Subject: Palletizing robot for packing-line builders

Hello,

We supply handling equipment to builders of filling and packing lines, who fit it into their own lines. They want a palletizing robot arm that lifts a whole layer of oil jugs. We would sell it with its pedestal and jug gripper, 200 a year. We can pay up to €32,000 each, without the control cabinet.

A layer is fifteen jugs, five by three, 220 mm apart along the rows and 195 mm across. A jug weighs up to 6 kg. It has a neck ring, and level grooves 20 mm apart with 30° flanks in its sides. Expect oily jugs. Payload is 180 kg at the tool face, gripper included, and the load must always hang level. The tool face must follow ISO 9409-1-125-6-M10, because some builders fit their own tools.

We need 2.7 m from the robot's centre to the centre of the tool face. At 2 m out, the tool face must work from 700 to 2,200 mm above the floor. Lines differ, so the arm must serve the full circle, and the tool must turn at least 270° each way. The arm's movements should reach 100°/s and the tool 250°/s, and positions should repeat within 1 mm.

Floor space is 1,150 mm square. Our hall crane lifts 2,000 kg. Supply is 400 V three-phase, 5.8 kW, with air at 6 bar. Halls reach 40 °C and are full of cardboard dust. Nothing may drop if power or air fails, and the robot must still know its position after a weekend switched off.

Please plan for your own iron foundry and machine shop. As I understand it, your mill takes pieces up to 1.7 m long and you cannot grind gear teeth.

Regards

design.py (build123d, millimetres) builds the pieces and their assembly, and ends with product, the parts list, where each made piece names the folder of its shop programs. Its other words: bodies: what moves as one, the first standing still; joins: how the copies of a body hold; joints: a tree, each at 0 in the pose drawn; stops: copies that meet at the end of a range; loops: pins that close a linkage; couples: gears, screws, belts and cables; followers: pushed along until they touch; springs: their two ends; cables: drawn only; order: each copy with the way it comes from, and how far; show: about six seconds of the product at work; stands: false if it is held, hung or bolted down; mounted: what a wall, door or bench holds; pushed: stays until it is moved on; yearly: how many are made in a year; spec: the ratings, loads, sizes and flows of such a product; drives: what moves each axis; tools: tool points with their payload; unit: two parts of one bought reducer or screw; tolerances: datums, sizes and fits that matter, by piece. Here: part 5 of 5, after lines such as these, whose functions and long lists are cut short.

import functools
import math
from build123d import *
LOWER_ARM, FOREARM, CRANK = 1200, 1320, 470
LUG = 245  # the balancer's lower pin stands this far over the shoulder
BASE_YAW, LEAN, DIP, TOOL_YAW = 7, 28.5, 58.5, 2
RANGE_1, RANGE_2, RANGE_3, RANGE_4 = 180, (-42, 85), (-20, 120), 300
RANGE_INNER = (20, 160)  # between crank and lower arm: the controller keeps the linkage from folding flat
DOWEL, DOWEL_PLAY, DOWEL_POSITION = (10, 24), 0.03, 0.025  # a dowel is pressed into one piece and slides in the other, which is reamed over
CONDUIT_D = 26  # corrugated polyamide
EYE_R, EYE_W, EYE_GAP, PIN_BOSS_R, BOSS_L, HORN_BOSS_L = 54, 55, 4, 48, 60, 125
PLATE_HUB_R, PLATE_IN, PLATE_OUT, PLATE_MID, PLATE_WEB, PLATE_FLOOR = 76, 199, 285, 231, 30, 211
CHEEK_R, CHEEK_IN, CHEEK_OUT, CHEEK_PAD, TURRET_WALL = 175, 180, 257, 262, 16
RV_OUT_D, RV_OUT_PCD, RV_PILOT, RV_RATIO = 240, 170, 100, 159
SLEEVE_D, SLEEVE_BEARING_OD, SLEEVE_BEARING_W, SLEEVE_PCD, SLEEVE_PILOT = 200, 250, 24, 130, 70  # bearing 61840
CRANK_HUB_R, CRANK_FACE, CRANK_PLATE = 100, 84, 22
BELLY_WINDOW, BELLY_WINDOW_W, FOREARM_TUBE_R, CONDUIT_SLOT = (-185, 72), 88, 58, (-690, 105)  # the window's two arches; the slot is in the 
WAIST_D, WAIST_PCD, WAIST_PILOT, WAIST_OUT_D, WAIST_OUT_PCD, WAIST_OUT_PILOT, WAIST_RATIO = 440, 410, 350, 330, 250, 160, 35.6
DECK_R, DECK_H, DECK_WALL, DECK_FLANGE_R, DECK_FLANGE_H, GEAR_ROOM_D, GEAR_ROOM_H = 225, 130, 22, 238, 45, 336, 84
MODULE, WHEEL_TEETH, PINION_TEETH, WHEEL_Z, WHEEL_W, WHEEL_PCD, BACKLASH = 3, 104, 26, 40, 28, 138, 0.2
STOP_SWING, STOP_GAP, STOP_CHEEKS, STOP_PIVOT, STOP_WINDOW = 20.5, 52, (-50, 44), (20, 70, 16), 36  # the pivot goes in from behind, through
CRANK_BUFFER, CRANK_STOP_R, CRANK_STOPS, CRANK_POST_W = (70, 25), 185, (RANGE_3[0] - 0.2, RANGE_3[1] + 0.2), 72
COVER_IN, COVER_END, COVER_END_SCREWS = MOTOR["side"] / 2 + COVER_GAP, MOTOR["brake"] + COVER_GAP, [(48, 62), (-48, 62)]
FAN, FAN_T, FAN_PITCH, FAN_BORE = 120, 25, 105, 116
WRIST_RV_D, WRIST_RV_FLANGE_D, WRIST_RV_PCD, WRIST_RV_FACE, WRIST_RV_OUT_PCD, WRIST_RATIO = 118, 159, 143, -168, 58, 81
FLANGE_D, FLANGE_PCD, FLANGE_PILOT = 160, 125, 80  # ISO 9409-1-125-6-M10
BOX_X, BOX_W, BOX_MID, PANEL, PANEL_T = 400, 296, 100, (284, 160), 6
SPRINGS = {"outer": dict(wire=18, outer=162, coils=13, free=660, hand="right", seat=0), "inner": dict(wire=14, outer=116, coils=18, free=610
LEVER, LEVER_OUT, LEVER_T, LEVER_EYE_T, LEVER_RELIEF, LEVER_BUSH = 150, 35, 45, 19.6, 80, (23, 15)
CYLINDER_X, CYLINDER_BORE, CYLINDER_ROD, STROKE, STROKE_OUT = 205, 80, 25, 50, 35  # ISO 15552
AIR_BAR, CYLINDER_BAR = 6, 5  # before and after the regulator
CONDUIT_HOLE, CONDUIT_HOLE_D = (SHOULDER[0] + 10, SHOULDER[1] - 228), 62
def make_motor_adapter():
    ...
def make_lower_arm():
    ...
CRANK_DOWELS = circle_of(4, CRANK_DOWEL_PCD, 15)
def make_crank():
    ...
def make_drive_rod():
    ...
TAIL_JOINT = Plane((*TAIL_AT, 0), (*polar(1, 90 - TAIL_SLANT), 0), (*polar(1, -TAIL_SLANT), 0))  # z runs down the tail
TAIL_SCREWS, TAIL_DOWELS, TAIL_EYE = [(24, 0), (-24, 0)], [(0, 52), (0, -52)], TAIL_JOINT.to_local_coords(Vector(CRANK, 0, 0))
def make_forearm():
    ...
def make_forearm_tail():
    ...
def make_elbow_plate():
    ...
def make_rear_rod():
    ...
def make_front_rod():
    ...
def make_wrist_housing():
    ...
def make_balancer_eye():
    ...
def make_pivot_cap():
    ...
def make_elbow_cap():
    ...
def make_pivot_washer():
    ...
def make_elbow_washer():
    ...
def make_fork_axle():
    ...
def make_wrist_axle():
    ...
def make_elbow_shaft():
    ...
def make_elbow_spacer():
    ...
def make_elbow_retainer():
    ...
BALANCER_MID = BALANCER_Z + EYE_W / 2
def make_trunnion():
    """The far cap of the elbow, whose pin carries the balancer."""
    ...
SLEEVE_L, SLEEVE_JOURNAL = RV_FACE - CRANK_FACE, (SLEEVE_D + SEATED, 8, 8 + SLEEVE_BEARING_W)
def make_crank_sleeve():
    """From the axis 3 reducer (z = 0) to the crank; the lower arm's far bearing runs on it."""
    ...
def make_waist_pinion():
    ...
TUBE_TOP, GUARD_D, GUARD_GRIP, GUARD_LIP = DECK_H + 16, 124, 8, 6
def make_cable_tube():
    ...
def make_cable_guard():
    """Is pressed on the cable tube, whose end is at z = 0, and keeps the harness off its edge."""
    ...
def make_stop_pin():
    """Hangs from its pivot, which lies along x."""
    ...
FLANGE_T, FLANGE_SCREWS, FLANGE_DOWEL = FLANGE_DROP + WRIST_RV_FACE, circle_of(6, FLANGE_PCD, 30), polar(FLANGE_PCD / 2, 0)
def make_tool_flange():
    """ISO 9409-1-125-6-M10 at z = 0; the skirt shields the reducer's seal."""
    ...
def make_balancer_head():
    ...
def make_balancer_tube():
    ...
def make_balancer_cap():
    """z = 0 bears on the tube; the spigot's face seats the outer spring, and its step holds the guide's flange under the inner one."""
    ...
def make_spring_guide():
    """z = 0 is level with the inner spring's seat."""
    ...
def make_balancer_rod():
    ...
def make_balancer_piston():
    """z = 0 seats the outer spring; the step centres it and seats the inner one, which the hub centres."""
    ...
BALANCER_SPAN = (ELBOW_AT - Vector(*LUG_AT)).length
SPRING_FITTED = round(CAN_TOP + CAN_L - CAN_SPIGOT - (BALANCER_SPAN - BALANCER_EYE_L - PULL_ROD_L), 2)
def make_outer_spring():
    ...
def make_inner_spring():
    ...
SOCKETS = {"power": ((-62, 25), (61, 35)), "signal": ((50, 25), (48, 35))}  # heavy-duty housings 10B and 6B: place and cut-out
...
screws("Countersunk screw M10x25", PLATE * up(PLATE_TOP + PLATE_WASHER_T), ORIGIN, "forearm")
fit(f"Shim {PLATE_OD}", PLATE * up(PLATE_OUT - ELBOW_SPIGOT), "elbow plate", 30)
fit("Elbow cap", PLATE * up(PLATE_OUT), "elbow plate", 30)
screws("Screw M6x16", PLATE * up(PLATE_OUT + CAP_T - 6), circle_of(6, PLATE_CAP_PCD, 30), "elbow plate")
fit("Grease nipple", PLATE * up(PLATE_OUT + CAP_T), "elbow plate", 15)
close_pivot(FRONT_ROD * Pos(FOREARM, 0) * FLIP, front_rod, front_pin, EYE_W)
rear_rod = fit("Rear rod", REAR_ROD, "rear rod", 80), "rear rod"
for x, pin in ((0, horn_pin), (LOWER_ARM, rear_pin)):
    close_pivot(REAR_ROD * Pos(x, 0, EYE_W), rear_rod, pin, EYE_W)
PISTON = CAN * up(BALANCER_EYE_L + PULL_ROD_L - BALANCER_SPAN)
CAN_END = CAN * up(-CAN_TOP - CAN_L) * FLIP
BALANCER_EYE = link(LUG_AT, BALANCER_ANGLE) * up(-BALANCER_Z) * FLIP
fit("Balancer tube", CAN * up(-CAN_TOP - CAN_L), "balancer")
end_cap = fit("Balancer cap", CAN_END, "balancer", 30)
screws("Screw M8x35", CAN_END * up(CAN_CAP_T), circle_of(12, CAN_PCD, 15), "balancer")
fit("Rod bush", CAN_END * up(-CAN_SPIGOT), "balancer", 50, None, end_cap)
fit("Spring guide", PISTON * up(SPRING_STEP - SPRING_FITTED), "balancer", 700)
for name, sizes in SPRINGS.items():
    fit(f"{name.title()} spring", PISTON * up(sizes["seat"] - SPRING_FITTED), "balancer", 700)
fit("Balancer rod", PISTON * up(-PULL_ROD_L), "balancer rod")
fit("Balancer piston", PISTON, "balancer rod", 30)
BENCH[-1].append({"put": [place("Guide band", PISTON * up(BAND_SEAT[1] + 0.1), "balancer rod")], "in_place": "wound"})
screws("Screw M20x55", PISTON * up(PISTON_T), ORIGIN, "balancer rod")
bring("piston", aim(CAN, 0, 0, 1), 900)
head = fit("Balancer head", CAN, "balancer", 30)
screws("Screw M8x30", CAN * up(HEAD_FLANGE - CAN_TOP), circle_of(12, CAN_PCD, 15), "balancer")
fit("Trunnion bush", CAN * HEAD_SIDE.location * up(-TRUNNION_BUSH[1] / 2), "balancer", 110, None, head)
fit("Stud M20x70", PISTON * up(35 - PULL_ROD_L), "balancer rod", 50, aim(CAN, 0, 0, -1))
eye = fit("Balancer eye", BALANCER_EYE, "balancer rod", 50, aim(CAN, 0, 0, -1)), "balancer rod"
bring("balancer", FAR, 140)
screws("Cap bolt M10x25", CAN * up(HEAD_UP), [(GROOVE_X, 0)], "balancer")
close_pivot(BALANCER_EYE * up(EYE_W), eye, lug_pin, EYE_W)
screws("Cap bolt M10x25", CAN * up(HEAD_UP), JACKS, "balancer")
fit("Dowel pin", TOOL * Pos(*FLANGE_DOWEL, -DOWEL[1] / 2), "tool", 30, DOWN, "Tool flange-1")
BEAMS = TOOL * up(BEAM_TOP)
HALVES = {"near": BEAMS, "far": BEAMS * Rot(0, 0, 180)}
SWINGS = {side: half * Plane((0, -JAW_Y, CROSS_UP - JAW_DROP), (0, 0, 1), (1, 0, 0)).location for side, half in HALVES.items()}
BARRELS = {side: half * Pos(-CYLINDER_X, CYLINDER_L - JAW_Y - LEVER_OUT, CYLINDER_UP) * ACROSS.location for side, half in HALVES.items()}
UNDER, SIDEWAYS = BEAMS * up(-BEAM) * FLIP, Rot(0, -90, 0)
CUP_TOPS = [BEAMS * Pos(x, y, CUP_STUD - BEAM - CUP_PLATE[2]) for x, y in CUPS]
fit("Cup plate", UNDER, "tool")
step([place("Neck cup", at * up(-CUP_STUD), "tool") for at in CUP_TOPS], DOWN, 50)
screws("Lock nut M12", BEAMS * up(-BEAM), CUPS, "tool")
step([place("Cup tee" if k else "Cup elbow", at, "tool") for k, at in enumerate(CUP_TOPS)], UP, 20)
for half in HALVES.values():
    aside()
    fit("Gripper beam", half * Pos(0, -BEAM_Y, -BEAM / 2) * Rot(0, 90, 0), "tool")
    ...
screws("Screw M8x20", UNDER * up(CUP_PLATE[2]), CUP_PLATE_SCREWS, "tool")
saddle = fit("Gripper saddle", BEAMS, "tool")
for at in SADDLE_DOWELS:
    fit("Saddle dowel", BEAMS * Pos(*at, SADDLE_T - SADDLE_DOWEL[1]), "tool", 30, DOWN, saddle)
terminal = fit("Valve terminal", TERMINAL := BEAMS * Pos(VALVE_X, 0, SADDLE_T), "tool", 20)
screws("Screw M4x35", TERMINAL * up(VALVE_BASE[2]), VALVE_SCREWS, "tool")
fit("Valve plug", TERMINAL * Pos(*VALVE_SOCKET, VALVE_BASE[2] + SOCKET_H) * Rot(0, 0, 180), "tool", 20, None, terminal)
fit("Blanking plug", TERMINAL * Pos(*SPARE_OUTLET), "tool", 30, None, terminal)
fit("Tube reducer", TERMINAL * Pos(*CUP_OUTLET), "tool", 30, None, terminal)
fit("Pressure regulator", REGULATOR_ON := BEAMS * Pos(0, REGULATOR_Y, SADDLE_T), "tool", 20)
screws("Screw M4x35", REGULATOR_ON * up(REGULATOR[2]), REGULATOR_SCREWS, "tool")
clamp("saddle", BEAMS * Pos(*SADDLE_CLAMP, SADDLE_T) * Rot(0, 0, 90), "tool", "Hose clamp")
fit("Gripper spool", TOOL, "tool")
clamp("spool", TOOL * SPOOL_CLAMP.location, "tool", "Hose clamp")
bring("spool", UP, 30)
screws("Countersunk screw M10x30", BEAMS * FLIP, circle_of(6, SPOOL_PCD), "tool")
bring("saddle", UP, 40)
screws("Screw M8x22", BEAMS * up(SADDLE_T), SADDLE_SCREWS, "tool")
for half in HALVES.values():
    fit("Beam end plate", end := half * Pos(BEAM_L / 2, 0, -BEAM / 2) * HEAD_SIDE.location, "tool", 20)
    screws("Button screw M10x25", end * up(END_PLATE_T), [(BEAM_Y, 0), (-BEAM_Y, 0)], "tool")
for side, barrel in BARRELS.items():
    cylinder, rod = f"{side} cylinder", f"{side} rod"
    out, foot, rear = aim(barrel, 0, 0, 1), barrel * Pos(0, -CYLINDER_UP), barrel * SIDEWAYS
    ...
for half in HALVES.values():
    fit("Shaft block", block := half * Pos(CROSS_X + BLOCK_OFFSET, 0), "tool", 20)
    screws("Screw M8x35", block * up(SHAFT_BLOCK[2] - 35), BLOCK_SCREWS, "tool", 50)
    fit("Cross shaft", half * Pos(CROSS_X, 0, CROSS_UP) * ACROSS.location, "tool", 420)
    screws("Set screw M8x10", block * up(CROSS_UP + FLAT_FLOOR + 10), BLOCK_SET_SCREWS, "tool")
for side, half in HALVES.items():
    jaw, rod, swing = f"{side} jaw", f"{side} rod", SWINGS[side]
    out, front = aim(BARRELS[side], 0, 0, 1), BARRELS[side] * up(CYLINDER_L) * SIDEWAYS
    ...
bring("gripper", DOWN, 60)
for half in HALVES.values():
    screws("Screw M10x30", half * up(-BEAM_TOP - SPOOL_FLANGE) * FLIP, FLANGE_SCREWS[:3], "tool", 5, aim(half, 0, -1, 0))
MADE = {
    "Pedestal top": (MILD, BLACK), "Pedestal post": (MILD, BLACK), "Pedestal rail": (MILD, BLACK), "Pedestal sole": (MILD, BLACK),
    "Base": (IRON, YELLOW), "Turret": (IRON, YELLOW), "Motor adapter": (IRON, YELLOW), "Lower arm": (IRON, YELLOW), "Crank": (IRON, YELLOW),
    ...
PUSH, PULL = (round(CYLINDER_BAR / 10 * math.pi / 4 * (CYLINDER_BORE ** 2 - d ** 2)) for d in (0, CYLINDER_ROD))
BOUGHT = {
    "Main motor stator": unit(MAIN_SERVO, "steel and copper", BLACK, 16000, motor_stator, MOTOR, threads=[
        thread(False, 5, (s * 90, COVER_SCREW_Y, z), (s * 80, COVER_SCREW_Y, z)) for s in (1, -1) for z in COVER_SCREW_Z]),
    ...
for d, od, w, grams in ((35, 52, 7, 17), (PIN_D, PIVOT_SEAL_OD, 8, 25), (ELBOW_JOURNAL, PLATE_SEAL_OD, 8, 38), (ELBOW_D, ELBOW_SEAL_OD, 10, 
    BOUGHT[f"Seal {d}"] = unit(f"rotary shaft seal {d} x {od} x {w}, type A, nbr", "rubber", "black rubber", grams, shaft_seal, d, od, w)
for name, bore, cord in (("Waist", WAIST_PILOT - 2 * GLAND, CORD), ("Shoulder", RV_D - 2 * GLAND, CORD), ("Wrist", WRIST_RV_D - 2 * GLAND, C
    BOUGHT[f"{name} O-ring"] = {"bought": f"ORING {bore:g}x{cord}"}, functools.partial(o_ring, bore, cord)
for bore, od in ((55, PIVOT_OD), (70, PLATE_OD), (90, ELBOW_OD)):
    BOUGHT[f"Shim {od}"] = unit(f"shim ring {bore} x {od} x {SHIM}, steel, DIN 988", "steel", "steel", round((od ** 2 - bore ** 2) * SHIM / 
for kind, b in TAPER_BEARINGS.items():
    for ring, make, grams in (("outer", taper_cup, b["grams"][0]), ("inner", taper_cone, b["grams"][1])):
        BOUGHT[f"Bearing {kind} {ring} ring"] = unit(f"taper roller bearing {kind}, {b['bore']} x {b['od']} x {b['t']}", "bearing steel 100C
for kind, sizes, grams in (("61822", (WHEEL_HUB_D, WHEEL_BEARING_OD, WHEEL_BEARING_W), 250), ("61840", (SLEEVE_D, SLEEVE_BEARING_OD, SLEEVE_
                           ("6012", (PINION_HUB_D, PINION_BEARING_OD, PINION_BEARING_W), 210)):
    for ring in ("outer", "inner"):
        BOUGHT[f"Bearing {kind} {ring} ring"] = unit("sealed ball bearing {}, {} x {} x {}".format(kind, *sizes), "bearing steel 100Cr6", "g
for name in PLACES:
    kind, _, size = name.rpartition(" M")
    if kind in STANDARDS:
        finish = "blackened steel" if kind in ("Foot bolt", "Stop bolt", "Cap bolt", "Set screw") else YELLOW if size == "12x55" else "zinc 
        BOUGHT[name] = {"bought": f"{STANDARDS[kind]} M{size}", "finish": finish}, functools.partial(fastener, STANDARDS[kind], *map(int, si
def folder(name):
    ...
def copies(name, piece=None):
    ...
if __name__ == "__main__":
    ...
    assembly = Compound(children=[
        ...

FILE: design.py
        *copies("Cable tube", make_cable_tube()),  # Cable tube
        *copies("Connector panel", make_connector_panel()),  # Connector panel
        *copies("Battery board", make_battery_board()),  # Battery board
        *copies("Lower arm", make_lower_arm()),  # Lower arm
        *copies("Crank", make_crank()),  # Crank
        *copies("Crank sleeve", make_crank_sleeve()),  # Crank sleeve
        *copies("Motor adapter", make_motor_adapter()),  # Motor adapter
        *copies("Fan cover", make_fan_cover()),  # Fan cover
        *copies("Waist pinion", make_waist_pinion()),  # Waist pinion
        *copies("Forearm", make_forearm()),  # Forearm
        *copies("Forearm tail", make_forearm_tail()),  # Forearm tail
        *copies("Elbow shaft", make_elbow_shaft()),  # Elbow shaft
        *copies("Elbow retainer", make_elbow_retainer()),  # Elbow retainer
        *copies("Trunnion", make_trunnion()),  # Trunnion
        *copies("Drive rod", make_drive_rod()),  # Drive rod
        *copies("Fork axle", make_fork_axle()),  # Fork axle
        *copies("Pivot cap", make_pivot_cap()),  # Pivot cap
        *copies("Wrist housing", make_wrist_housing()),  # Wrist housing
        *copies("Tool flange", make_tool_flange()),  # Tool flange
        *copies("Outrigger foot", make_outrigger_foot()),  # Outrigger foot
        *copies("Outrigger arm", make_outrigger_arm()),  # Outrigger arm
        *copies("Outrigger post", make_outrigger_post()),  # Outrigger post
        *copies("Wrist axle", make_wrist_axle()),  # Wrist axle
        *copies("Front rod", make_front_rod()),  # Front rod
        *copies("Pivot washer", make_pivot_washer()),  # Pivot washer
        *copies("Elbow plate", make_elbow_plate()),  # Elbow plate
        *copies("Elbow spacer", make_elbow_spacer()),  # Elbow spacer
        *copies("Elbow washer", make_elbow_washer()),  # Elbow washer
        *copies("Elbow cap", make_elbow_cap()),  # Elbow cap
        *copies("Rear rod", make_rear_rod()),  # Rear rod
        *copies("Balancer tube", make_balancer_tube()),  # Balancer tube
        *copies("Balancer cap", make_balancer_cap()),  # Balancer cap
        *copies("Outer spring", make_outer_spring()),  # Outer spring
        *copies("Inner spring", make_inner_spring()),  # Inner spring
        *copies("Balancer rod", make_balancer_rod()),  # Balancer rod
        *copies("Balancer piston", make_balancer_piston()),  # Balancer piston
        *copies("Balancer head", make_balancer_head()),  # Balancer head
        *copies("Balancer eye", make_balancer_eye()),  # Balancer eye
        *copies("Gripper spool", make_gripper_spool()),  # Gripper spool
        *copies("Gripper saddle", make_gripper_saddle()),  # Gripper saddle
        *copies("Cup plate", make_cup_plate()),  # Cup plate
        *copies("Gripper beam", make_gripper_beam()),  # Gripper beam
        *copies("Beam end plate", make_beam_end_plate()),  # Beam end plate
        *copies("Shaft block", make_shaft_block()),  # Shaft block
        *copies("Cross shaft", make_cross_shaft()),  # Cross shaft
        *copies("Cylinder mount", make_cylinder_mount()),  # Cylinder mount
        *copies("Jaw shaft", make_jaw_shaft()),  # Jaw shaft
        *copies("Jaw lever", make_jaw_lever()),  # Jaw lever
        *copies("Jaw carrier", make_jaw_carrier()),  # Jaw carrier
        *copies("Jaw hub", make_jaw_hub()),  # Jaw hub
        *copies("Jaw hanger", make_jaw_hanger()),  # Jaw hanger
        *copies("Jaw bar", make_jaw_bar()),  # Jaw bar
        *copies("Jaw pad", make_jaw_pad()),  # Jaw pad
        *copies("Spring guide", make_spring_guide()),  # Spring guide
        *copies("Battery lid", make_battery_lid()),  # Battery lid
        *copies("Stop pin", make_stop_pin()),  # Stop pin
        *copies("Screw M6x16"),  # Screw M6x16
        *copies("Bearing 61822 outer ring"),  # Bearing 61822 outer ring
        *copies("Bearing 61822 inner ring"),  # Bearing 61822 inner ring
        *copies("Waist reducer case"),  # Waist reducer case
        *copies("Waist reducer output"),  # Waist reducer output
        *copies("Waist reducer input"),  # Waist reducer input
        *copies("Waist O-ring"),  # Waist O-ring
        *copies("Screw M8x45"),  # Screw M8x45
        *copies("Screw M12x40"),  # Screw M12x40
        *copies("Base O-ring"),  # Base O-ring
        *copies("Cable clamp"),  # Cable clamp
        *copies("Earth lock washer"),  # Earth lock washer
        *copies("Earth lug"),  # Earth lug
        *copies("Screw M6x12"),  # Screw M6x12
        *copies("Screw M16x60"),  # Screw M16x60
        *copies("Seal 90"),  # Seal 90
        *copies("Grease nipple"),  # Grease nipple
        *copies("Drain plug"),  # Drain plug
        *copies("Washer M20"),  # Washer M20
        *copies("Foot bolt M20x70"),  # Foot bolt M20x70
        *copies("Eye bolt"),  # Eye bolt
        *copies("Power socket"),  # Power socket
        *copies("Button screw M4x10"),  # Button screw M4x10
        *copies("Signal socket"),  # Signal socket
        *copies("Air inlet"),  # Air inlet
        *copies("Union nut"),  # Union nut
        *copies("Screw M6x8"),  # Screw M6x8
        *copies("Board spacer"),  # Board spacer
        *copies("Screw M3x8"),  # Screw M3x8
        *copies("Screw M3x6"),  # Screw M3x6
        *copies("Power hood"),  # Power hood
        *copies("Signal hood"),  # Signal hood
        *copies("Bearing 61840 outer ring"),  # Bearing 61840 outer ring
        *copies("Bearing 61840 inner ring"),  # Bearing 61840 inner ring
        *copies("Screw M16x80"),  # Screw M16x80
        *copies("Shoulder reducer case"),  # Shoulder reducer case
        *copies("Shoulder reducer output"),  # Shoulder reducer output
        *copies("Shoulder reducer input"),  # Shoulder reducer input
        *copies("Screw M16x110"),  # Screw M16x110
        *copies("Shoulder O-ring"),  # Shoulder O-ring
        *copies("Screw M12x55"),  # Screw M12x55
        *copies("Seal 60"),  # Seal 60
        *copies("Main motor stator"),  # Main motor stator
        *copies("Main motor rotor"),  # Main motor rotor
        *copies("Main motor brake"),  # Main motor brake
        *copies("Main motor encoder"),  # Main motor encoder
        *copies("Shoulder power plug"),  # Shoulder power plug
        *copies("Encoder plug"),  # Encoder plug
        *copies("Cover standoff"),  # Cover standoff
        *copies("Fan terminal box"),  # Fan terminal box
        *copies("Screw M3x20"),  # Screw M3x20
        *copies("Lock nut M3"),  # Lock nut M3
        *copies("Fan"),  # Fan
        *copies("Finger guard"),  # Finger guard
        *copies("Button screw M4x12"),  # Button screw M4x12
        *copies("Grommet"),  # Grommet
        *copies("Button screw M5x8"),  # Button screw M5x8
        *copies("Motor O-ring"),  # Motor O-ring
        *copies("Waist power plug"),  # Waist power plug
        *copies("Screw M12x90"),  # Screw M12x90
        *copies("Dowel pin"),  # Dowel pin
        *copies("Screw M20x65"),  # Screw M20x65
        *copies("Seal 70"),  # Seal 70
        *copies("Bearing 30212 outer ring"),  # Bearing 30212 outer ring
        *copies("Bearing 30212 inner ring"),  # Bearing 30212 inner ring
        *copies("Shim 110"),  # Shim 110
        *copies("Screw M8x30"),  # Screw M8x30
        *copies("Seal 45"),  # Seal 45
        *copies("Bearing 32008 outer ring"),  # Bearing 32008 outer ring
        *copies("Bearing 32008 inner ring"),  # Bearing 32008 inner ring
        *copies("Shim 68"),  # Shim 68
        *copies("Wrist reducer case"),  # Wrist reducer case
        *copies("Wrist reducer output"),  # Wrist reducer output
        *copies("Wrist reducer input"),  # Wrist reducer input
        *copies("Wrist O-ring"),  # Wrist O-ring
        *copies("Screw M6x35"),  # Screw M6x35
        *copies("Screw M10x30"),  # Screw M10x30
        *copies("Seal 35"),  # Seal 35
        *copies("Wrist motor stator"),  # Wrist motor stator
        *copies("Wrist motor rotor"),  # Wrist motor rotor
        *copies("Wrist motor brake"),  # Wrist motor brake
        *copies("Wrist motor encoder"),  # Wrist motor encoder
        *copies("Wrist power plug"),  # Wrist power plug
        *copies("Screw M8x25"),  # Screw M8x25
        *copies("Hose clip"),  # Hose clip
        *copies("Hose clamp"),  # Hose clamp
        *copies("Screw M8x20"),  # Screw M8x20
        *copies("Countersunk screw M10x25"),  # Countersunk screw M10x25
        *copies("Bearing 30210 outer ring"),  # Bearing 30210 outer ring
        *copies("Bearing 30210 inner ring"),  # Bearing 30210 inner ring
        *copies("Shim 90"),  # Shim 90
        *copies("Screw M8x35"),  # Screw M8x35
        *copies("Rod bush"),  # Rod bush
        *copies("Guide band"),  # Guide band
        *copies("Screw M20x55"),  # Screw M20x55
        *copies("Trunnion bush"),  # Trunnion bush
        *copies("Stud M20x70"),  # Stud M20x70
        *copies("Cap bolt M10x25"),  # Cap bolt M10x25
        *copies("Valve terminal"),  # Valve terminal
        *copies("Screw M4x35"),  # Screw M4x35
        *copies("Valve plug"),  # Valve plug
        *copies("Countersunk screw M10x30"),  # Countersunk screw M10x30
        *copies("Neck cup"),  # Neck cup
        *copies("Lock nut M12"),  # Lock nut M12
        *copies("Cup elbow"),  # Cup elbow
        *copies("Cup tee"),  # Cup tee
        *copies("Slot nut"),  # Slot nut
        *copies("Button screw M10x25"),  # Button screw M10x25
        *copies("Set screw M8x10"),  # Set screw M8x10
        *copies("Mount bush"),  # Mount bush
        *copies("Air cylinder body"),  # Air cylinder body
        *copies("Air cylinder rod"),  # Air cylinder rod
        *copies("Throttle elbow"),  # Throttle elbow
        *copies("Clevis nut"),  # Clevis nut
        *copies("Rod clevis"),  # Rod clevis
        *copies("Cylinder pin"),  # Cylinder pin
        *copies("Jaw key"),  # Jaw key
        *copies("Lever bush"),  # Lever bush
        *copies("Jaw bearing housing"),  # Jaw bearing housing
        *copies("Jaw bearing ring"),  # Jaw bearing ring
        *copies("Screw M14x35"),  # Screw M14x35
        *copies("Set screw M6x6"),  # Set screw M6x6
        *copies("Lever pin"),  # Lever pin
        *copies("Stop washer"),  # Stop washer
        *copies("Screw M8x22"),  # Screw M8x22
        *copies("Bearing 6012 outer ring"),  # Bearing 6012 outer ring
        *copies("Bearing 6012 inner ring"),  # Bearing 6012 inner ring
        *copies("Crank dowel"),  # Crank dowel
        *copies("Saddle dowel"),  # Saddle dowel
        *copies("Stop pivot"),  # Stop pivot
        *copies("Shoulder buffer"),  # Shoulder buffer
        *copies("Rod buffer"),  # Rod buffer
        *copies("Blanking plug"),  # Blanking plug
        *copies("Crank buffer"),  # Crank buffer
        *copies("Cable guard", make_cable_guard()),  # Cable guard
        *copies("Conduit clamp"),  # Conduit clamp
        *copies("Tube reducer"),  # Tube reducer
        *copies("Pressure regulator"),  # Pressure regulator
        *copies("Jaw tie", make_jaw_tie()),  # Jaw tie
        *copies("Screw M8x40"),  # Screw M8x40
        *copies("Screw M8x65"),  # Screw M8x65
        *copies("Lock nut M16"),  # Lock nut M16
        *copies("Stop bolt M12x25"),  # Stop bolt M12x25
    ])

def hinge(name, on, moves, frame, span=None, **more):
    return {"name": name, "type": "hinge", "on": on, "moves": moves, "at": spot(frame, 0, 0, 0), "axis": aim(frame, 0, 0, 1), **({"range": span} if span else {}), **more}


def loop(a, b, frame):
    return {"between": [a, b], "at": spot(frame, 0, 0, 0), "axis": aim(frame, 0, 0, 1)}


GEAR_RATIO, EFFICIENCY = WHEEL_TEETH / PINION_TEETH, 0.8


# ================================================================ cables and hoses, routes
def on(body, frame, *points):
    """Way points (x, y, z), each with its heading if three more numbers follow."""
    return [(body, Vector(spot(frame, *p[:3])), Vector(aim(frame, *p[3:])) if p[3:] else None) for p in points]


def headed(route):
    legs = [(b[1] - a[1]).normalized() for a, b in zip(route, route[1:])]
    return [(body, at, heading or (before + after).normalized()) for (body, at, heading), before, after in zip(route, legs[:1] + legs, legs + legs[-1:])]


def strand(route, u, v):
    """The way of one cable of a bundle, (u, v) off its middle."""
    points, side = [], Vector(0, 1, 0)
    for body, at, heading in headed(route):
        side = (side - heading * side.dot(heading)).normalized()
        points.append((body, at + side * u + heading.cross(side) * v, heading))
    return points


def cable(d, finish, *stretches):
    return {"d": d, "finish": finish, "through": [[body, [round(v, 1) for v in at], [round(v, 3) for v in heading]] for body, at, heading in headed(sum(stretches, []))]}


def plugged(number, kind, body="turret"):
    return on(body, OUTLETS[f"rotor {number}", kind], (0, 0, 0, 0, 0, -1))


def from_panel(at, x=0, y=0, z=-16, way=-1):
    return on("ground", PANEL_ON * up(PANEL_T), (at[0] + x, at[1] + y, z, 0, 0, way))


def held(key):
    return on(*CLAMPS[key], (0, 0, 0, 1, 0, 0))


def riser(number, x, y, height, over):
    """From a clamp in the base up the cable tube, where the bundle is free to twist, and over to a clamp on the deck."""
    return held(("base", number)) + on("ground", DECK, (x + 65, y, height, -1, 0, 0), (x, y, height + 65, 0, 0, 1)) + on("turret", DECK, (x, y, TUBE_TOP - 18, 0, 0, 1), over) + held(("deck", number))


POWER, SIGNAL = SOCKETS["power"][0], SOCKETS["signal"][0]
HOLE_X, HOLE_Z = CONDUIT_HOLE
BLACK_SHEATH, GREY_SHEATH, AIR_TUBE, BLUE_TUBE = "black rubber", "#55585c plastic", "#c8b040 plastic", "#2448a8 plastic"
BUNDLES = {1: riser(1, 22, 4, -165, (-8, 54, 184, -0.6, 0.8, 0)) + on("turret", DECK, (-94, 198, 221, 0.1, 0.1, 1))}
for number, s in ((2, -1), (3, 1)):
    BUNDLES[number] = riser(number, -2, 22 * s, -170, (-55, 52 * s, 184, -0.85, 0.52 * s, 0)) + on("turret", DECK, (-235, 172 * s, HOLE_Z - 10), (HOLE_X, CHEEK_OUT * s, HOLE_Z, 0, s, 0),
                                                                                                   (HOLE_X - 8, 432 * s, HOLE_Z - 30, 0, s, 0))
# The wrist's lines cross the elbow in a conduit, 805 long between its clamps. It rolls on and off the forearm's round tube, stays 30 or more
# from the end of the belly window, and bends to no less than R80. The loop by the wrist pivot gives that joint its 120 mm.
CONDUIT = (on(*CLAMPS["elbow"], (-60, 0, 0, 1, 0, 0)) + held("elbow") + on("lower arm", ARM, (922, -52, 30, 1, 0.05, 0.3))
           + on("forearm", FORE, (-58, -140, 52, 0, 1, -0.15), (-74, 0, 16, -0.05, 1, -0.25), (-90, 114, -6, -0.6, 0.8, -0.15), (-175, 152, -10, -1, 0.15, 0)) + held("forearm")
           + on("forearm", FORE, (-540, 126, 8, -1, -0.14, -0.1), (*CONDUIT_SLOT, -64, -0.85, -0.12, -0.5)) + held(("side", 0)) + held(("side", 1)))
BUNDLES[4] = (riser(4, -22, -2, -190, (-76, -34, 184, -1, -0.55, 0)) + on("turret", DECK, (-235, -88, 168, -1, 0, 0.35), (-302, -84, 240, -0.3, 0, 1))
              + on("lower arm", ARM, (-40, 30, 88, 1, -0.3, 0), (230, 0, 80, 1, 0, -0.1)) + held("lower arm") + CONDUIT
              + on("wrist", WRIST, (55, 75, -185, -0.3, -0.9, -0.3), (-18, 38, -167, -0.7, 0.3, 0.65)) + held("wrist"))
CABLES = [cable(CONDUIT_D, BLACK_SHEATH, CONDUIT, on(*CLAMPS["side", 1], (14, 0, 0, 1, 0, 0)))]
for number, motor in ((1, MOTOR_1), (2, MOTOR_2), (3, MOTOR_3)):
    route, lane = BUNDLES[number], 16 * number - 32
    last = on("turret", motor, (-40, -140, 70, 0, 0, 1) if number == 1 else (-34, -215, 100), (-70, -112, 180))
    CABLES += [
        cable(14, BLACK_SHEATH, from_panel(POWER, lane, 6), strand(route, -3, 0), plugged(number, "power")),
        cable(7, BLACK_SHEATH, from_panel(SIGNAL, lane * 0.8, 9), strand(route, 7.5, 2), last, plugged(number, "encoder")),
        cable(4, BLACK_SHEATH, from_panel(SIGNAL, lane * 0.8, 0), strand(route, 4, -7), on("turret", motor, (-70, -135, 60), (-COVER_IN - 11, -60, 97, 0, 1, 0)),
              on("turret", motor * TERMINAL_BOX, (0, -36, 9, 0, 1, 0))),
        *[cable(1.6, "white plastic", on("turret", motor * TERMINAL_BOX, (-apart, 36, 9, 0, 1, 0), (16, 54 + apart, 26, 1, 0, 0.5)),
                on("turret", motor * Pos(0, 0, apart), (-COVER_IN - 8, *FAN_LEAD, 1, 0, 0), (-FAN / 2, *FAN_LEAD, 1, 0, 0))) for apart in (-0.9, 0.9)],
    ]
    if number > 1:
        CABLES.append(cable(CONDUIT_D, BLACK_SHEATH, route[-2:], plugged(number, "power")))
CABLES += [cable(9, BLACK_SHEATH, from_panel(POWER, 0, -9), strand(BUNDLES[4], -5, -4), plugged(4, "power", "wrist")),
           cable(7, BLACK_SHEATH, from_panel(SIGNAL, 0, -9), strand(BUNDLES[4], 4, -5), plugged(4, "encoder", "wrist"))]
# The air tube is stiff polyamide 12, 8 x 6, and the valve cable is tied to it, so the 880 long loop from the outrigger to the spool carries itself.
# As the flange turns it rises further over the gripper, and past 200 degrees it winds on the wrist reducer's case; at 300 it bends to R31.
LOOP = (held("outrigger") + on("wrist", BEAMS, (-525, 18, 296, -0.75, -0.58, -0.32), (-550, -112, 210, 0.56, -0.63, -0.53), (-397, -140, 164, 0.96, 0.27, -0.03))
        + on("tool", BEAMS, (-244, -60, 167, 0.85, 0.52, -0.03)) + held("spool") + on("tool", BEAMS, (-70, 0, 66, -0.3, 0.2, -1)) + held("saddle"))
for d, finish, start, offset, lane, end in (
        (5, GREY_SHEATH, from_panel(SIGNAL, 13, -9), (-4, 5), 4,
         on("tool", BEAMS, (-55, 68, 46, 1, 0, 0.2), (20, 64, 56, 1, 0.1, 0.1), (74, 84, 64, 1, 0.1, 0)) + on("tool", PLACES["Valve plug"][0], (0, -20, 12, 0, 1, 0))),
        (8, AIR_TUBE, from_panel(AIR_INLET, z=-22), (5, 4), -2.5, on("tool", REGULATOR_ON, (-REGULATOR_PORT, 0, REGULATOR[2] / 2, 1, 0, 0)))):
    CABLES.append(cable(d, finish, start, strand(BUNDLES[4], *offset), on("wrist", WRIST, (-215, 55 - lane, -125), (-430, -18 - lane, -55)), strand(LOOP, 0, lane), end))
CABLES.append(cable(8, AIR_TUBE, on("tool", REGULATOR_ON, (REGULATOR_PORT, 0, REGULATOR[2] / 2, 1, 0, 0), (62, 4, REGULATOR[2] / 2, 1, 0, 0)), on("tool", TERMINAL, (*VALVE_INLET, 0, -1, 0))))


def outlet(valve, port, over=0):
    return on("tool", TERMINAL, (VALVE_PORTS[port], VALVES[valve], VALVE_TOP + over, 0, 0, 1))


def mouth(body, at, side=1, way=-1):
    return on(body, at, (side * FITTING_OUT, 0, FITTING_UP, way, 0, 0))


# Each jaw's valve feeds its cylinder's rear port to close the jaw, and the front port to open it; the third valve feeds the cups in a row.
ELBOWS = PLACES["Throttle elbow"]
CABLES += [cable(8, BLUE_TUBE, outlet("near", 0), on("tool", BEAMS, (68, -45, 110, -0.55, -0.83, 0), (-10, -85, 70, -1, 0, -0.3), (-110, -63, 62, -0.85, 0.52, 0)), mouth("near cylinder", ELBOWS[0])),
           cable(8, BLUE_TUBE, outlet("near", 1), on("tool", BEAMS, (98, -50, 110, -0.3, -0.95, 0), (10, -155, 72, -0.8, -0.55, -0.15), (-100, -195, 65, -1, 0, 0)), mouth("near cylinder", ELBOWS[1])),
           cable(8, AIR_TUBE, outlet("far", 0), on("tool", BEAMS, (112, 6, 113, 0.9, -0.43, 0)), mouth("far cylinder", ELBOWS[2])),
           cable(8, AIR_TUBE, outlet("far", 1), on("tool", BEAMS, (116, 52, 116, 0.24, 0.97, 0), (129, 104, 118, 0.24, 0.97, 0)), mouth("far cylinder", ELBOWS[3])),
           cable(6, AIR_TUBE, outlet("cups", 0, TUBE_REDUCER_H), on("tool", BEAMS, (114, 6, 130, 1, 0.2, 0), (142, 12, 100, 0, 0, -1), (142, 12, 20, 0, 0, -1), (172, 12, -8, 1, 0, 0),
                                                                   (415, 0, -8, 1, 0, 0), (466, 0, 4, 1, 0, 0), (494, 0, -22, 0, 0, -1)), mouth("tool", CUP_TOPS[-1])),
           *[cable(6, AIR_TUBE, mouth("tool", a, -1), mouth("tool", b)) for b, a in zip(CUP_TOPS, CUP_TOPS[1:])]]
for k in range(4):
    CABLES.append(cable(2.5, "#b02020 plastic", on("ground", PLACES["Battery board"][0], (*BOARD_PLUGS[k], 8, 0, 0, 1)),
                        on("ground", PANEL_ON, (-10 + 4 * k, -20 - 3 * k, -105 - 3 * k)), from_panel(SIGNAL, -19, 6 * k - 9, way=1)))  # with slack for the lid
BASE_LUG, PANEL_LUG = (on("ground", at, (0, -20, 3, 0, -1, 0)) for at in PLACES["Earth lug"])
CABLES += [cable(4, "#7ab030 plastic", BASE_LUG, on("ground", BASE, (260, -100, 132)), from_panel(POWER, -26, 9, way=1)),
           cable(4, "#7ab030 plastic", PANEL_LUG, on("ground", PANEL_ON, (-111, -2, -30, 0, 0.1, -1), (-97, 8, -48, 0.85, 0.52, 0), (-82, 16, -30, 0, 0, 1)), from_panel(POWER, -20, -9, way=1))]
STROKE_SPAN, INNER_ANGLE = [-STROKE_OUT, STROKE - STROKE_OUT], 90 + LEAN - DIP
JAW_OPEN, JAW_SHUT = (math.trunc(10 * math.degrees(math.asin((LEVER_OUT + s) / math.hypot(*LEVER_EYE)) - math.atan2(LEVER_OUT, LEVER))) / 10 for s in STROKE_SPAN)
SHOULDER_SPAN, BEAM_ACROSS = [a - LEAN for a in RANGE_2], {"flange": 90 - TOOL_YAW}  # close in, the gripper must lie across the arm
def dowelled(face, holes, pilot=None):
    """What a dowelled joint's drawing holds: its face and pilot are the datums, and the reamed holes lie close to them."""
    return {"datums": [list(at) for at in (face, pilot) if at], "features": [{"at": list(at), "size": "H7", "position": DOWEL_POSITION} for at in holes]}


product = {
    "name": "Four-axis palletizing robot with jug gripper",
    "yearly": 200,
    "pieces": {**{name: {"folder": folder(name), "material": material, "finish": finish} for name, (material, finish) in MADE.items()}, **{name: BOUGHT[name][0] for name in PLACES if name in BOUGHT}},
    "bodies": BODIES,
    "joins": JOINS,
    # The ranges of the four axes are the controller's limits; the end stops lie just beyond them.
    "joints": [
        hinge("waist", "ground", "turret", DECK, [BASE_YAW - RANGE_1, BASE_YAW + RANGE_1]),
        hinge("shoulder", "turret", "lower arm", ARM, SHOULDER_SPAN, after={"crank": 22 - DIP, **BEAM_ACROSS}),
        hinge("crank", "turret", "crank", CRANK_ON, [a - DIP for a in RANGE_3], after={"shoulder": 50 - LEAN, **BEAM_ACROSS}),
        hinge("flange", "wrist", "tool", TOOL, [-RANGE_4 - TOOL_YAW, RANGE_4 - TOOL_YAW]),
        hinge("elbow", "lower arm", "forearm", FORE, [INNER_ANGLE - a for a in RANGE_INNER[::-1]]),
        hinge("crank pin", "crank", "drive rod", DRIVE_ROD, [a - INNER_ANGLE for a in RANGE_INNER]),
        hinge("plate hub", "forearm", "elbow plate", PLATE * up(PLATE_MID)),
        hinge("horn pin", "turret", "rear rod", REAR_ROD * up(EYE_W / 2), SHOULDER_SPAN),
        hinge("wrist pivot", "forearm", "wrist", WRIST),
        hinge("mast pin", "wrist", "front rod", FRONT_ROD * up(EYE_W / 2)),
        hinge("trunnion", "lower arm", "balancer", ELBOW * up(-BALANCER_MID)),
        {"name": "balancer stroke", "type": "slide", "on": "balancer", "moves": "balancer rod", "at": spot(CAN_END, 0, 0, 0), "axis": aim(CAN, 0, 0, -1),
         "range": [round(LOWER_ARM - LUG - BALANCER_SPAN - 1), round(math.hypot(LOWER_ARM, LUG) - BALANCER_SPAN - 15)]},
        hinge("stop pin", "turret", "stop pin", STOP, [-STOP_SWING, STOP_SWING], holds_by="load"),
        hinge("centre gear", "turret", "centre gear", WHEEL * up(GEAR_ROOM_H)),
        *[hinge(f"rotor {k}", on, f"rotor {k}", at) for k, on, at in ((1, "turret", MOTOR_1), (2, "turret", MOTOR_2), (3, "turret", MOTOR_3), (4, "wrist", MOTOR_4))],
        *[joint for side in HALVES for joint in (
            hinge(f"{side} jaw", "tool", f"{side} jaw", SWINGS[side], [JAW_OPEN, JAW_SHUT]),
            hinge(f"{side} cylinder", "tool", f"{side} cylinder", BARRELS[side] * SIDEWAYS),
            {**hinge(f"{side} stroke", f"{side} cylinder", f"{side} rod", BARRELS[side] * up(CYLINDER_FRONT), STROKE_SPAN), "type": "slide"})],
    ],
    "stops": [*[{"joint": "stop pin", "at": s * STOP_SWING, "between": [stop_pin, turret]} for s in (1, -1)],
              *[{"joint": "crank", "at": round(at - DIP, 1), "between": [crank, pad]} for at, pad in zip(CRANK_STOPS, crank_buffers)],
              *[{"joint": f"{side} stroke", "at": at, "between": [f"Air cylinder rod-{k}", f"Air cylinder body-{k}"]} for k, side in enumerate(HALVES, 1) for at in STROKE_SPAN]],
    "followers": [{"joint": "stop pin", "between": [stop_pin, base], "pushed": True}],
    "loops": [loop("drive rod", "forearm", FORE * Pos(CRANK, 0)), loop("rear rod", "elbow plate", REAR_ROD * Pos(LOWER_ARM, 0, EYE_W / 2)),
              loop("front rod", "elbow plate", FRONT_ROD * Pos(FOREARM, 0, EYE_W / 2)), loop("balancer rod", "turret", BALANCER_EYE * up(EYE_W / 2)),
              *[loop(f"{side} rod", f"{side} jaw", SWINGS[side] * Pos(*LEVER_EYE, -CYLINDER_X)) for side in HALVES]],
    "couples": [
        {"follows": "centre gear", "drive": "waist", "ratio": WAIST_RATIO, "between": ["Waist reducer input-1", "Waist reducer output-1"], "unit": True},
        {"follows": "rotor 1", "drive": "centre gear", "ratio": -GEAR_RATIO, "between": ["Waist pinion-1", "Centre gear-1"]},
        {"follows": "rotor 2", "drive": "shoulder", "ratio": RV_RATIO, "between": ["Shoulder reducer input-1", "Shoulder reducer output-1"], "unit": True},
        {"follows": "rotor 3", "drive": "crank", "ratio": -RV_RATIO, "between": ["Shoulder reducer input-2", "Shoulder reducer output-2"], "unit": True},
        {"follows": "rotor 4", "drive": "flange", "ratio": WRIST_RATIO, "between": ["Wrist reducer input-1", "Wrist reducer output-1"], "unit": True},
    ],
    "springs": [{"copy": f"{name.title()} spring-1", "from": ["balancer", spot(PISTON, 0, 0, sizes["seat"] - SPRING_FITTED)], "to": ["balancer rod", spot(PISTON, 0, 0, -sizes["seat"])]}
                for name, sizes in SPRINGS.items()],

    # With 180 kg on the flange, gripper included: at most 3.6 kN m at the shoulder after the balancer (6.5 without it), and 3.0 kN m at the crank.
    # These two reach full speed in 0.3 s; the waist, with 2900 kg m2 at full reach, in 0.8 s.
    "drives": [
        {"joint": "waist", "by": MOTORS[1], "rated": 3136, "peak": 7840, "speed": 120, "brake": True},
        {"joint": "shoulder", "by": MOTORS[2], "rated": round(35 * RV_RATIO * EFFICIENCY), "peak": 11000, "speed": 110, "brake": True},
        {"joint": "crank", "by": MOTORS[3], "rated": round(35 * RV_RATIO * EFFICIENCY), "peak": 11000, "speed": 110, "brake": True},
        {"joint": "flange", "by": MOTORS[4], "rated": round(4 * WRIST_RATIO * EFFICIENCY), "peak": 770, "speed": 300, "brake": True},
        *[{"joint": f"{side} jaw", "by": [f"Air cylinder body-{k}", f"Air cylinder rod-{k}"], "rated": PULL * LEVER // 1000, "peak": PUSH * LEVER // 1000, "speed": 45} for k, side in enumerate(HALVES, 1)],
    ],
    "tools": [{"on": "Tool flange-1", "at": spot(TOOL, 0, 0, 0), "payload_kg": 180}],  # gripper included: it weighs 89 kg, and fifteen jugs up to 90 kg
    # Rails, all from the cabinet: 400 V 3-phase, 16 A, behind a 32 A breaker; 24 V, 10 A, fused at 2 A for each brake, the fans and the valves; encoders 5 V, 1 A; air at 6 bar.
    # The cabinet's two-channel stop circuit drops the drives' contactor and the brake relays.
    # Motors 1 to 3: a 40 A drive and a brake relay (24 V, 1.3 A) each, by the power socket and a 14 mm cable, 4 x 4 + 2 x 1 mm2.
    # Motor 4: a 12 A drive and a brake relay (24 V, 0.5 A), by the power socket and a 9 mm cable, 4 x 1.5 + 2 x 0.5 mm2.
    # Encoders 1 to 4: the drives' serial inputs, by the signal socket and 7 mm cables, which also carry 4.5 V from the battery board.
    # Fans 1 to 3: 24 V, 0.17 A each, by the signal socket, 4 mm cables and the terminal boxes on the covers.
    # Valve terminal: six 24 V outputs of 0.04 A and the pressure switch's input, by the signal socket and the 5 mm cable; air by the 8 mm tube and the regulator.
    # Its valves stay as they are without current, and its check valve keeps the grip if the air fails.
    # Earth: from the power socket to a stud on the panel, to one in the base, and to each motor in its cable.
    "cables": CABLES,
    "tolerances": {
        "Crank": dowelled((SLEEVE_PILOT / 2 + 10, 0, -CRANK_FACE), [(*at, 5 - CRANK_FACE) for at in CRANK_DOWELS], (SLEEVE_PILOT / 2, 0, 3 - CRANK_FACE)),
        "Crank sleeve": dowelled((SLEEVE_PILOT / 2 + 10, 0, SLEEVE_L), [(*at, SLEEVE_L - 5) for at in CRANK_DOWELS], (SLEEVE_PILOT / 2, 0, SLEEVE_L + 3)),
        "Forearm": dowelled(spot(TAIL_JOINT.location, 0, 0, 0), [spot(TAIL_JOINT.location, *at, -5) for at in TAIL_DOWELS]),
        "Forearm tail": dowelled((0, 0, 0), [(*at, 5) for at in TAIL_DOWELS]),
        "Tool flange": dowelled((FLANGE_PILOT / 2 + 10, 0, 0), [(*FLANGE_DOWEL, 5)], (FLANGE_PILOT / 2, 0, 3)),
        "Gripper spool": dowelled((FLANGE_PILOT / 2 + 10, 0, 0), [(*FLANGE_DOWEL, -5)], (FLANGE_PILOT / 2, 0, 3)),
    },
    "order": ORDER,
    "stands": False,
    "mounted": soles,
    "show": [
        {"move": {"shoulder": -20, "crank": -42}, "seconds": 1.1},
        {"move": {"waist": 95, "flange": -90, "shoulder": 5, "crank": -36}, "seconds": 2},
        {"move": {"shoulder": 26, "crank": -12}, "seconds": 1},
        {"move": {"near jaw": JAW_OPEN, "far jaw": JAW_OPEN}, "seconds": 0.4},
        {"move": {"shoulder": -10, "crank": -40}, "seconds": 0.8},
        {"move": {"waist": 0, "flange": 0}, "seconds": 1.2},
        {"move": {"shoulder": 0, "crank": 0}, "seconds": 0.8},
        {"move": {"near jaw": 0, "far jaw": 0}, "seconds": 0.4},
    ],
    "spec": {
        "grams": 1750000, "volts": 400, "watts": 5800, "mates": [["Tool flange-1", "PCD 125"]],
        "flows": [{"of": "air", "bar": AIR_BAR, "in": spot(PLACES["Air inlet"][0], 0, 0, 18), "out": spot(PLACES["Air inlet"][0], 0, 0, -20), "bore": 5}],
    },
}
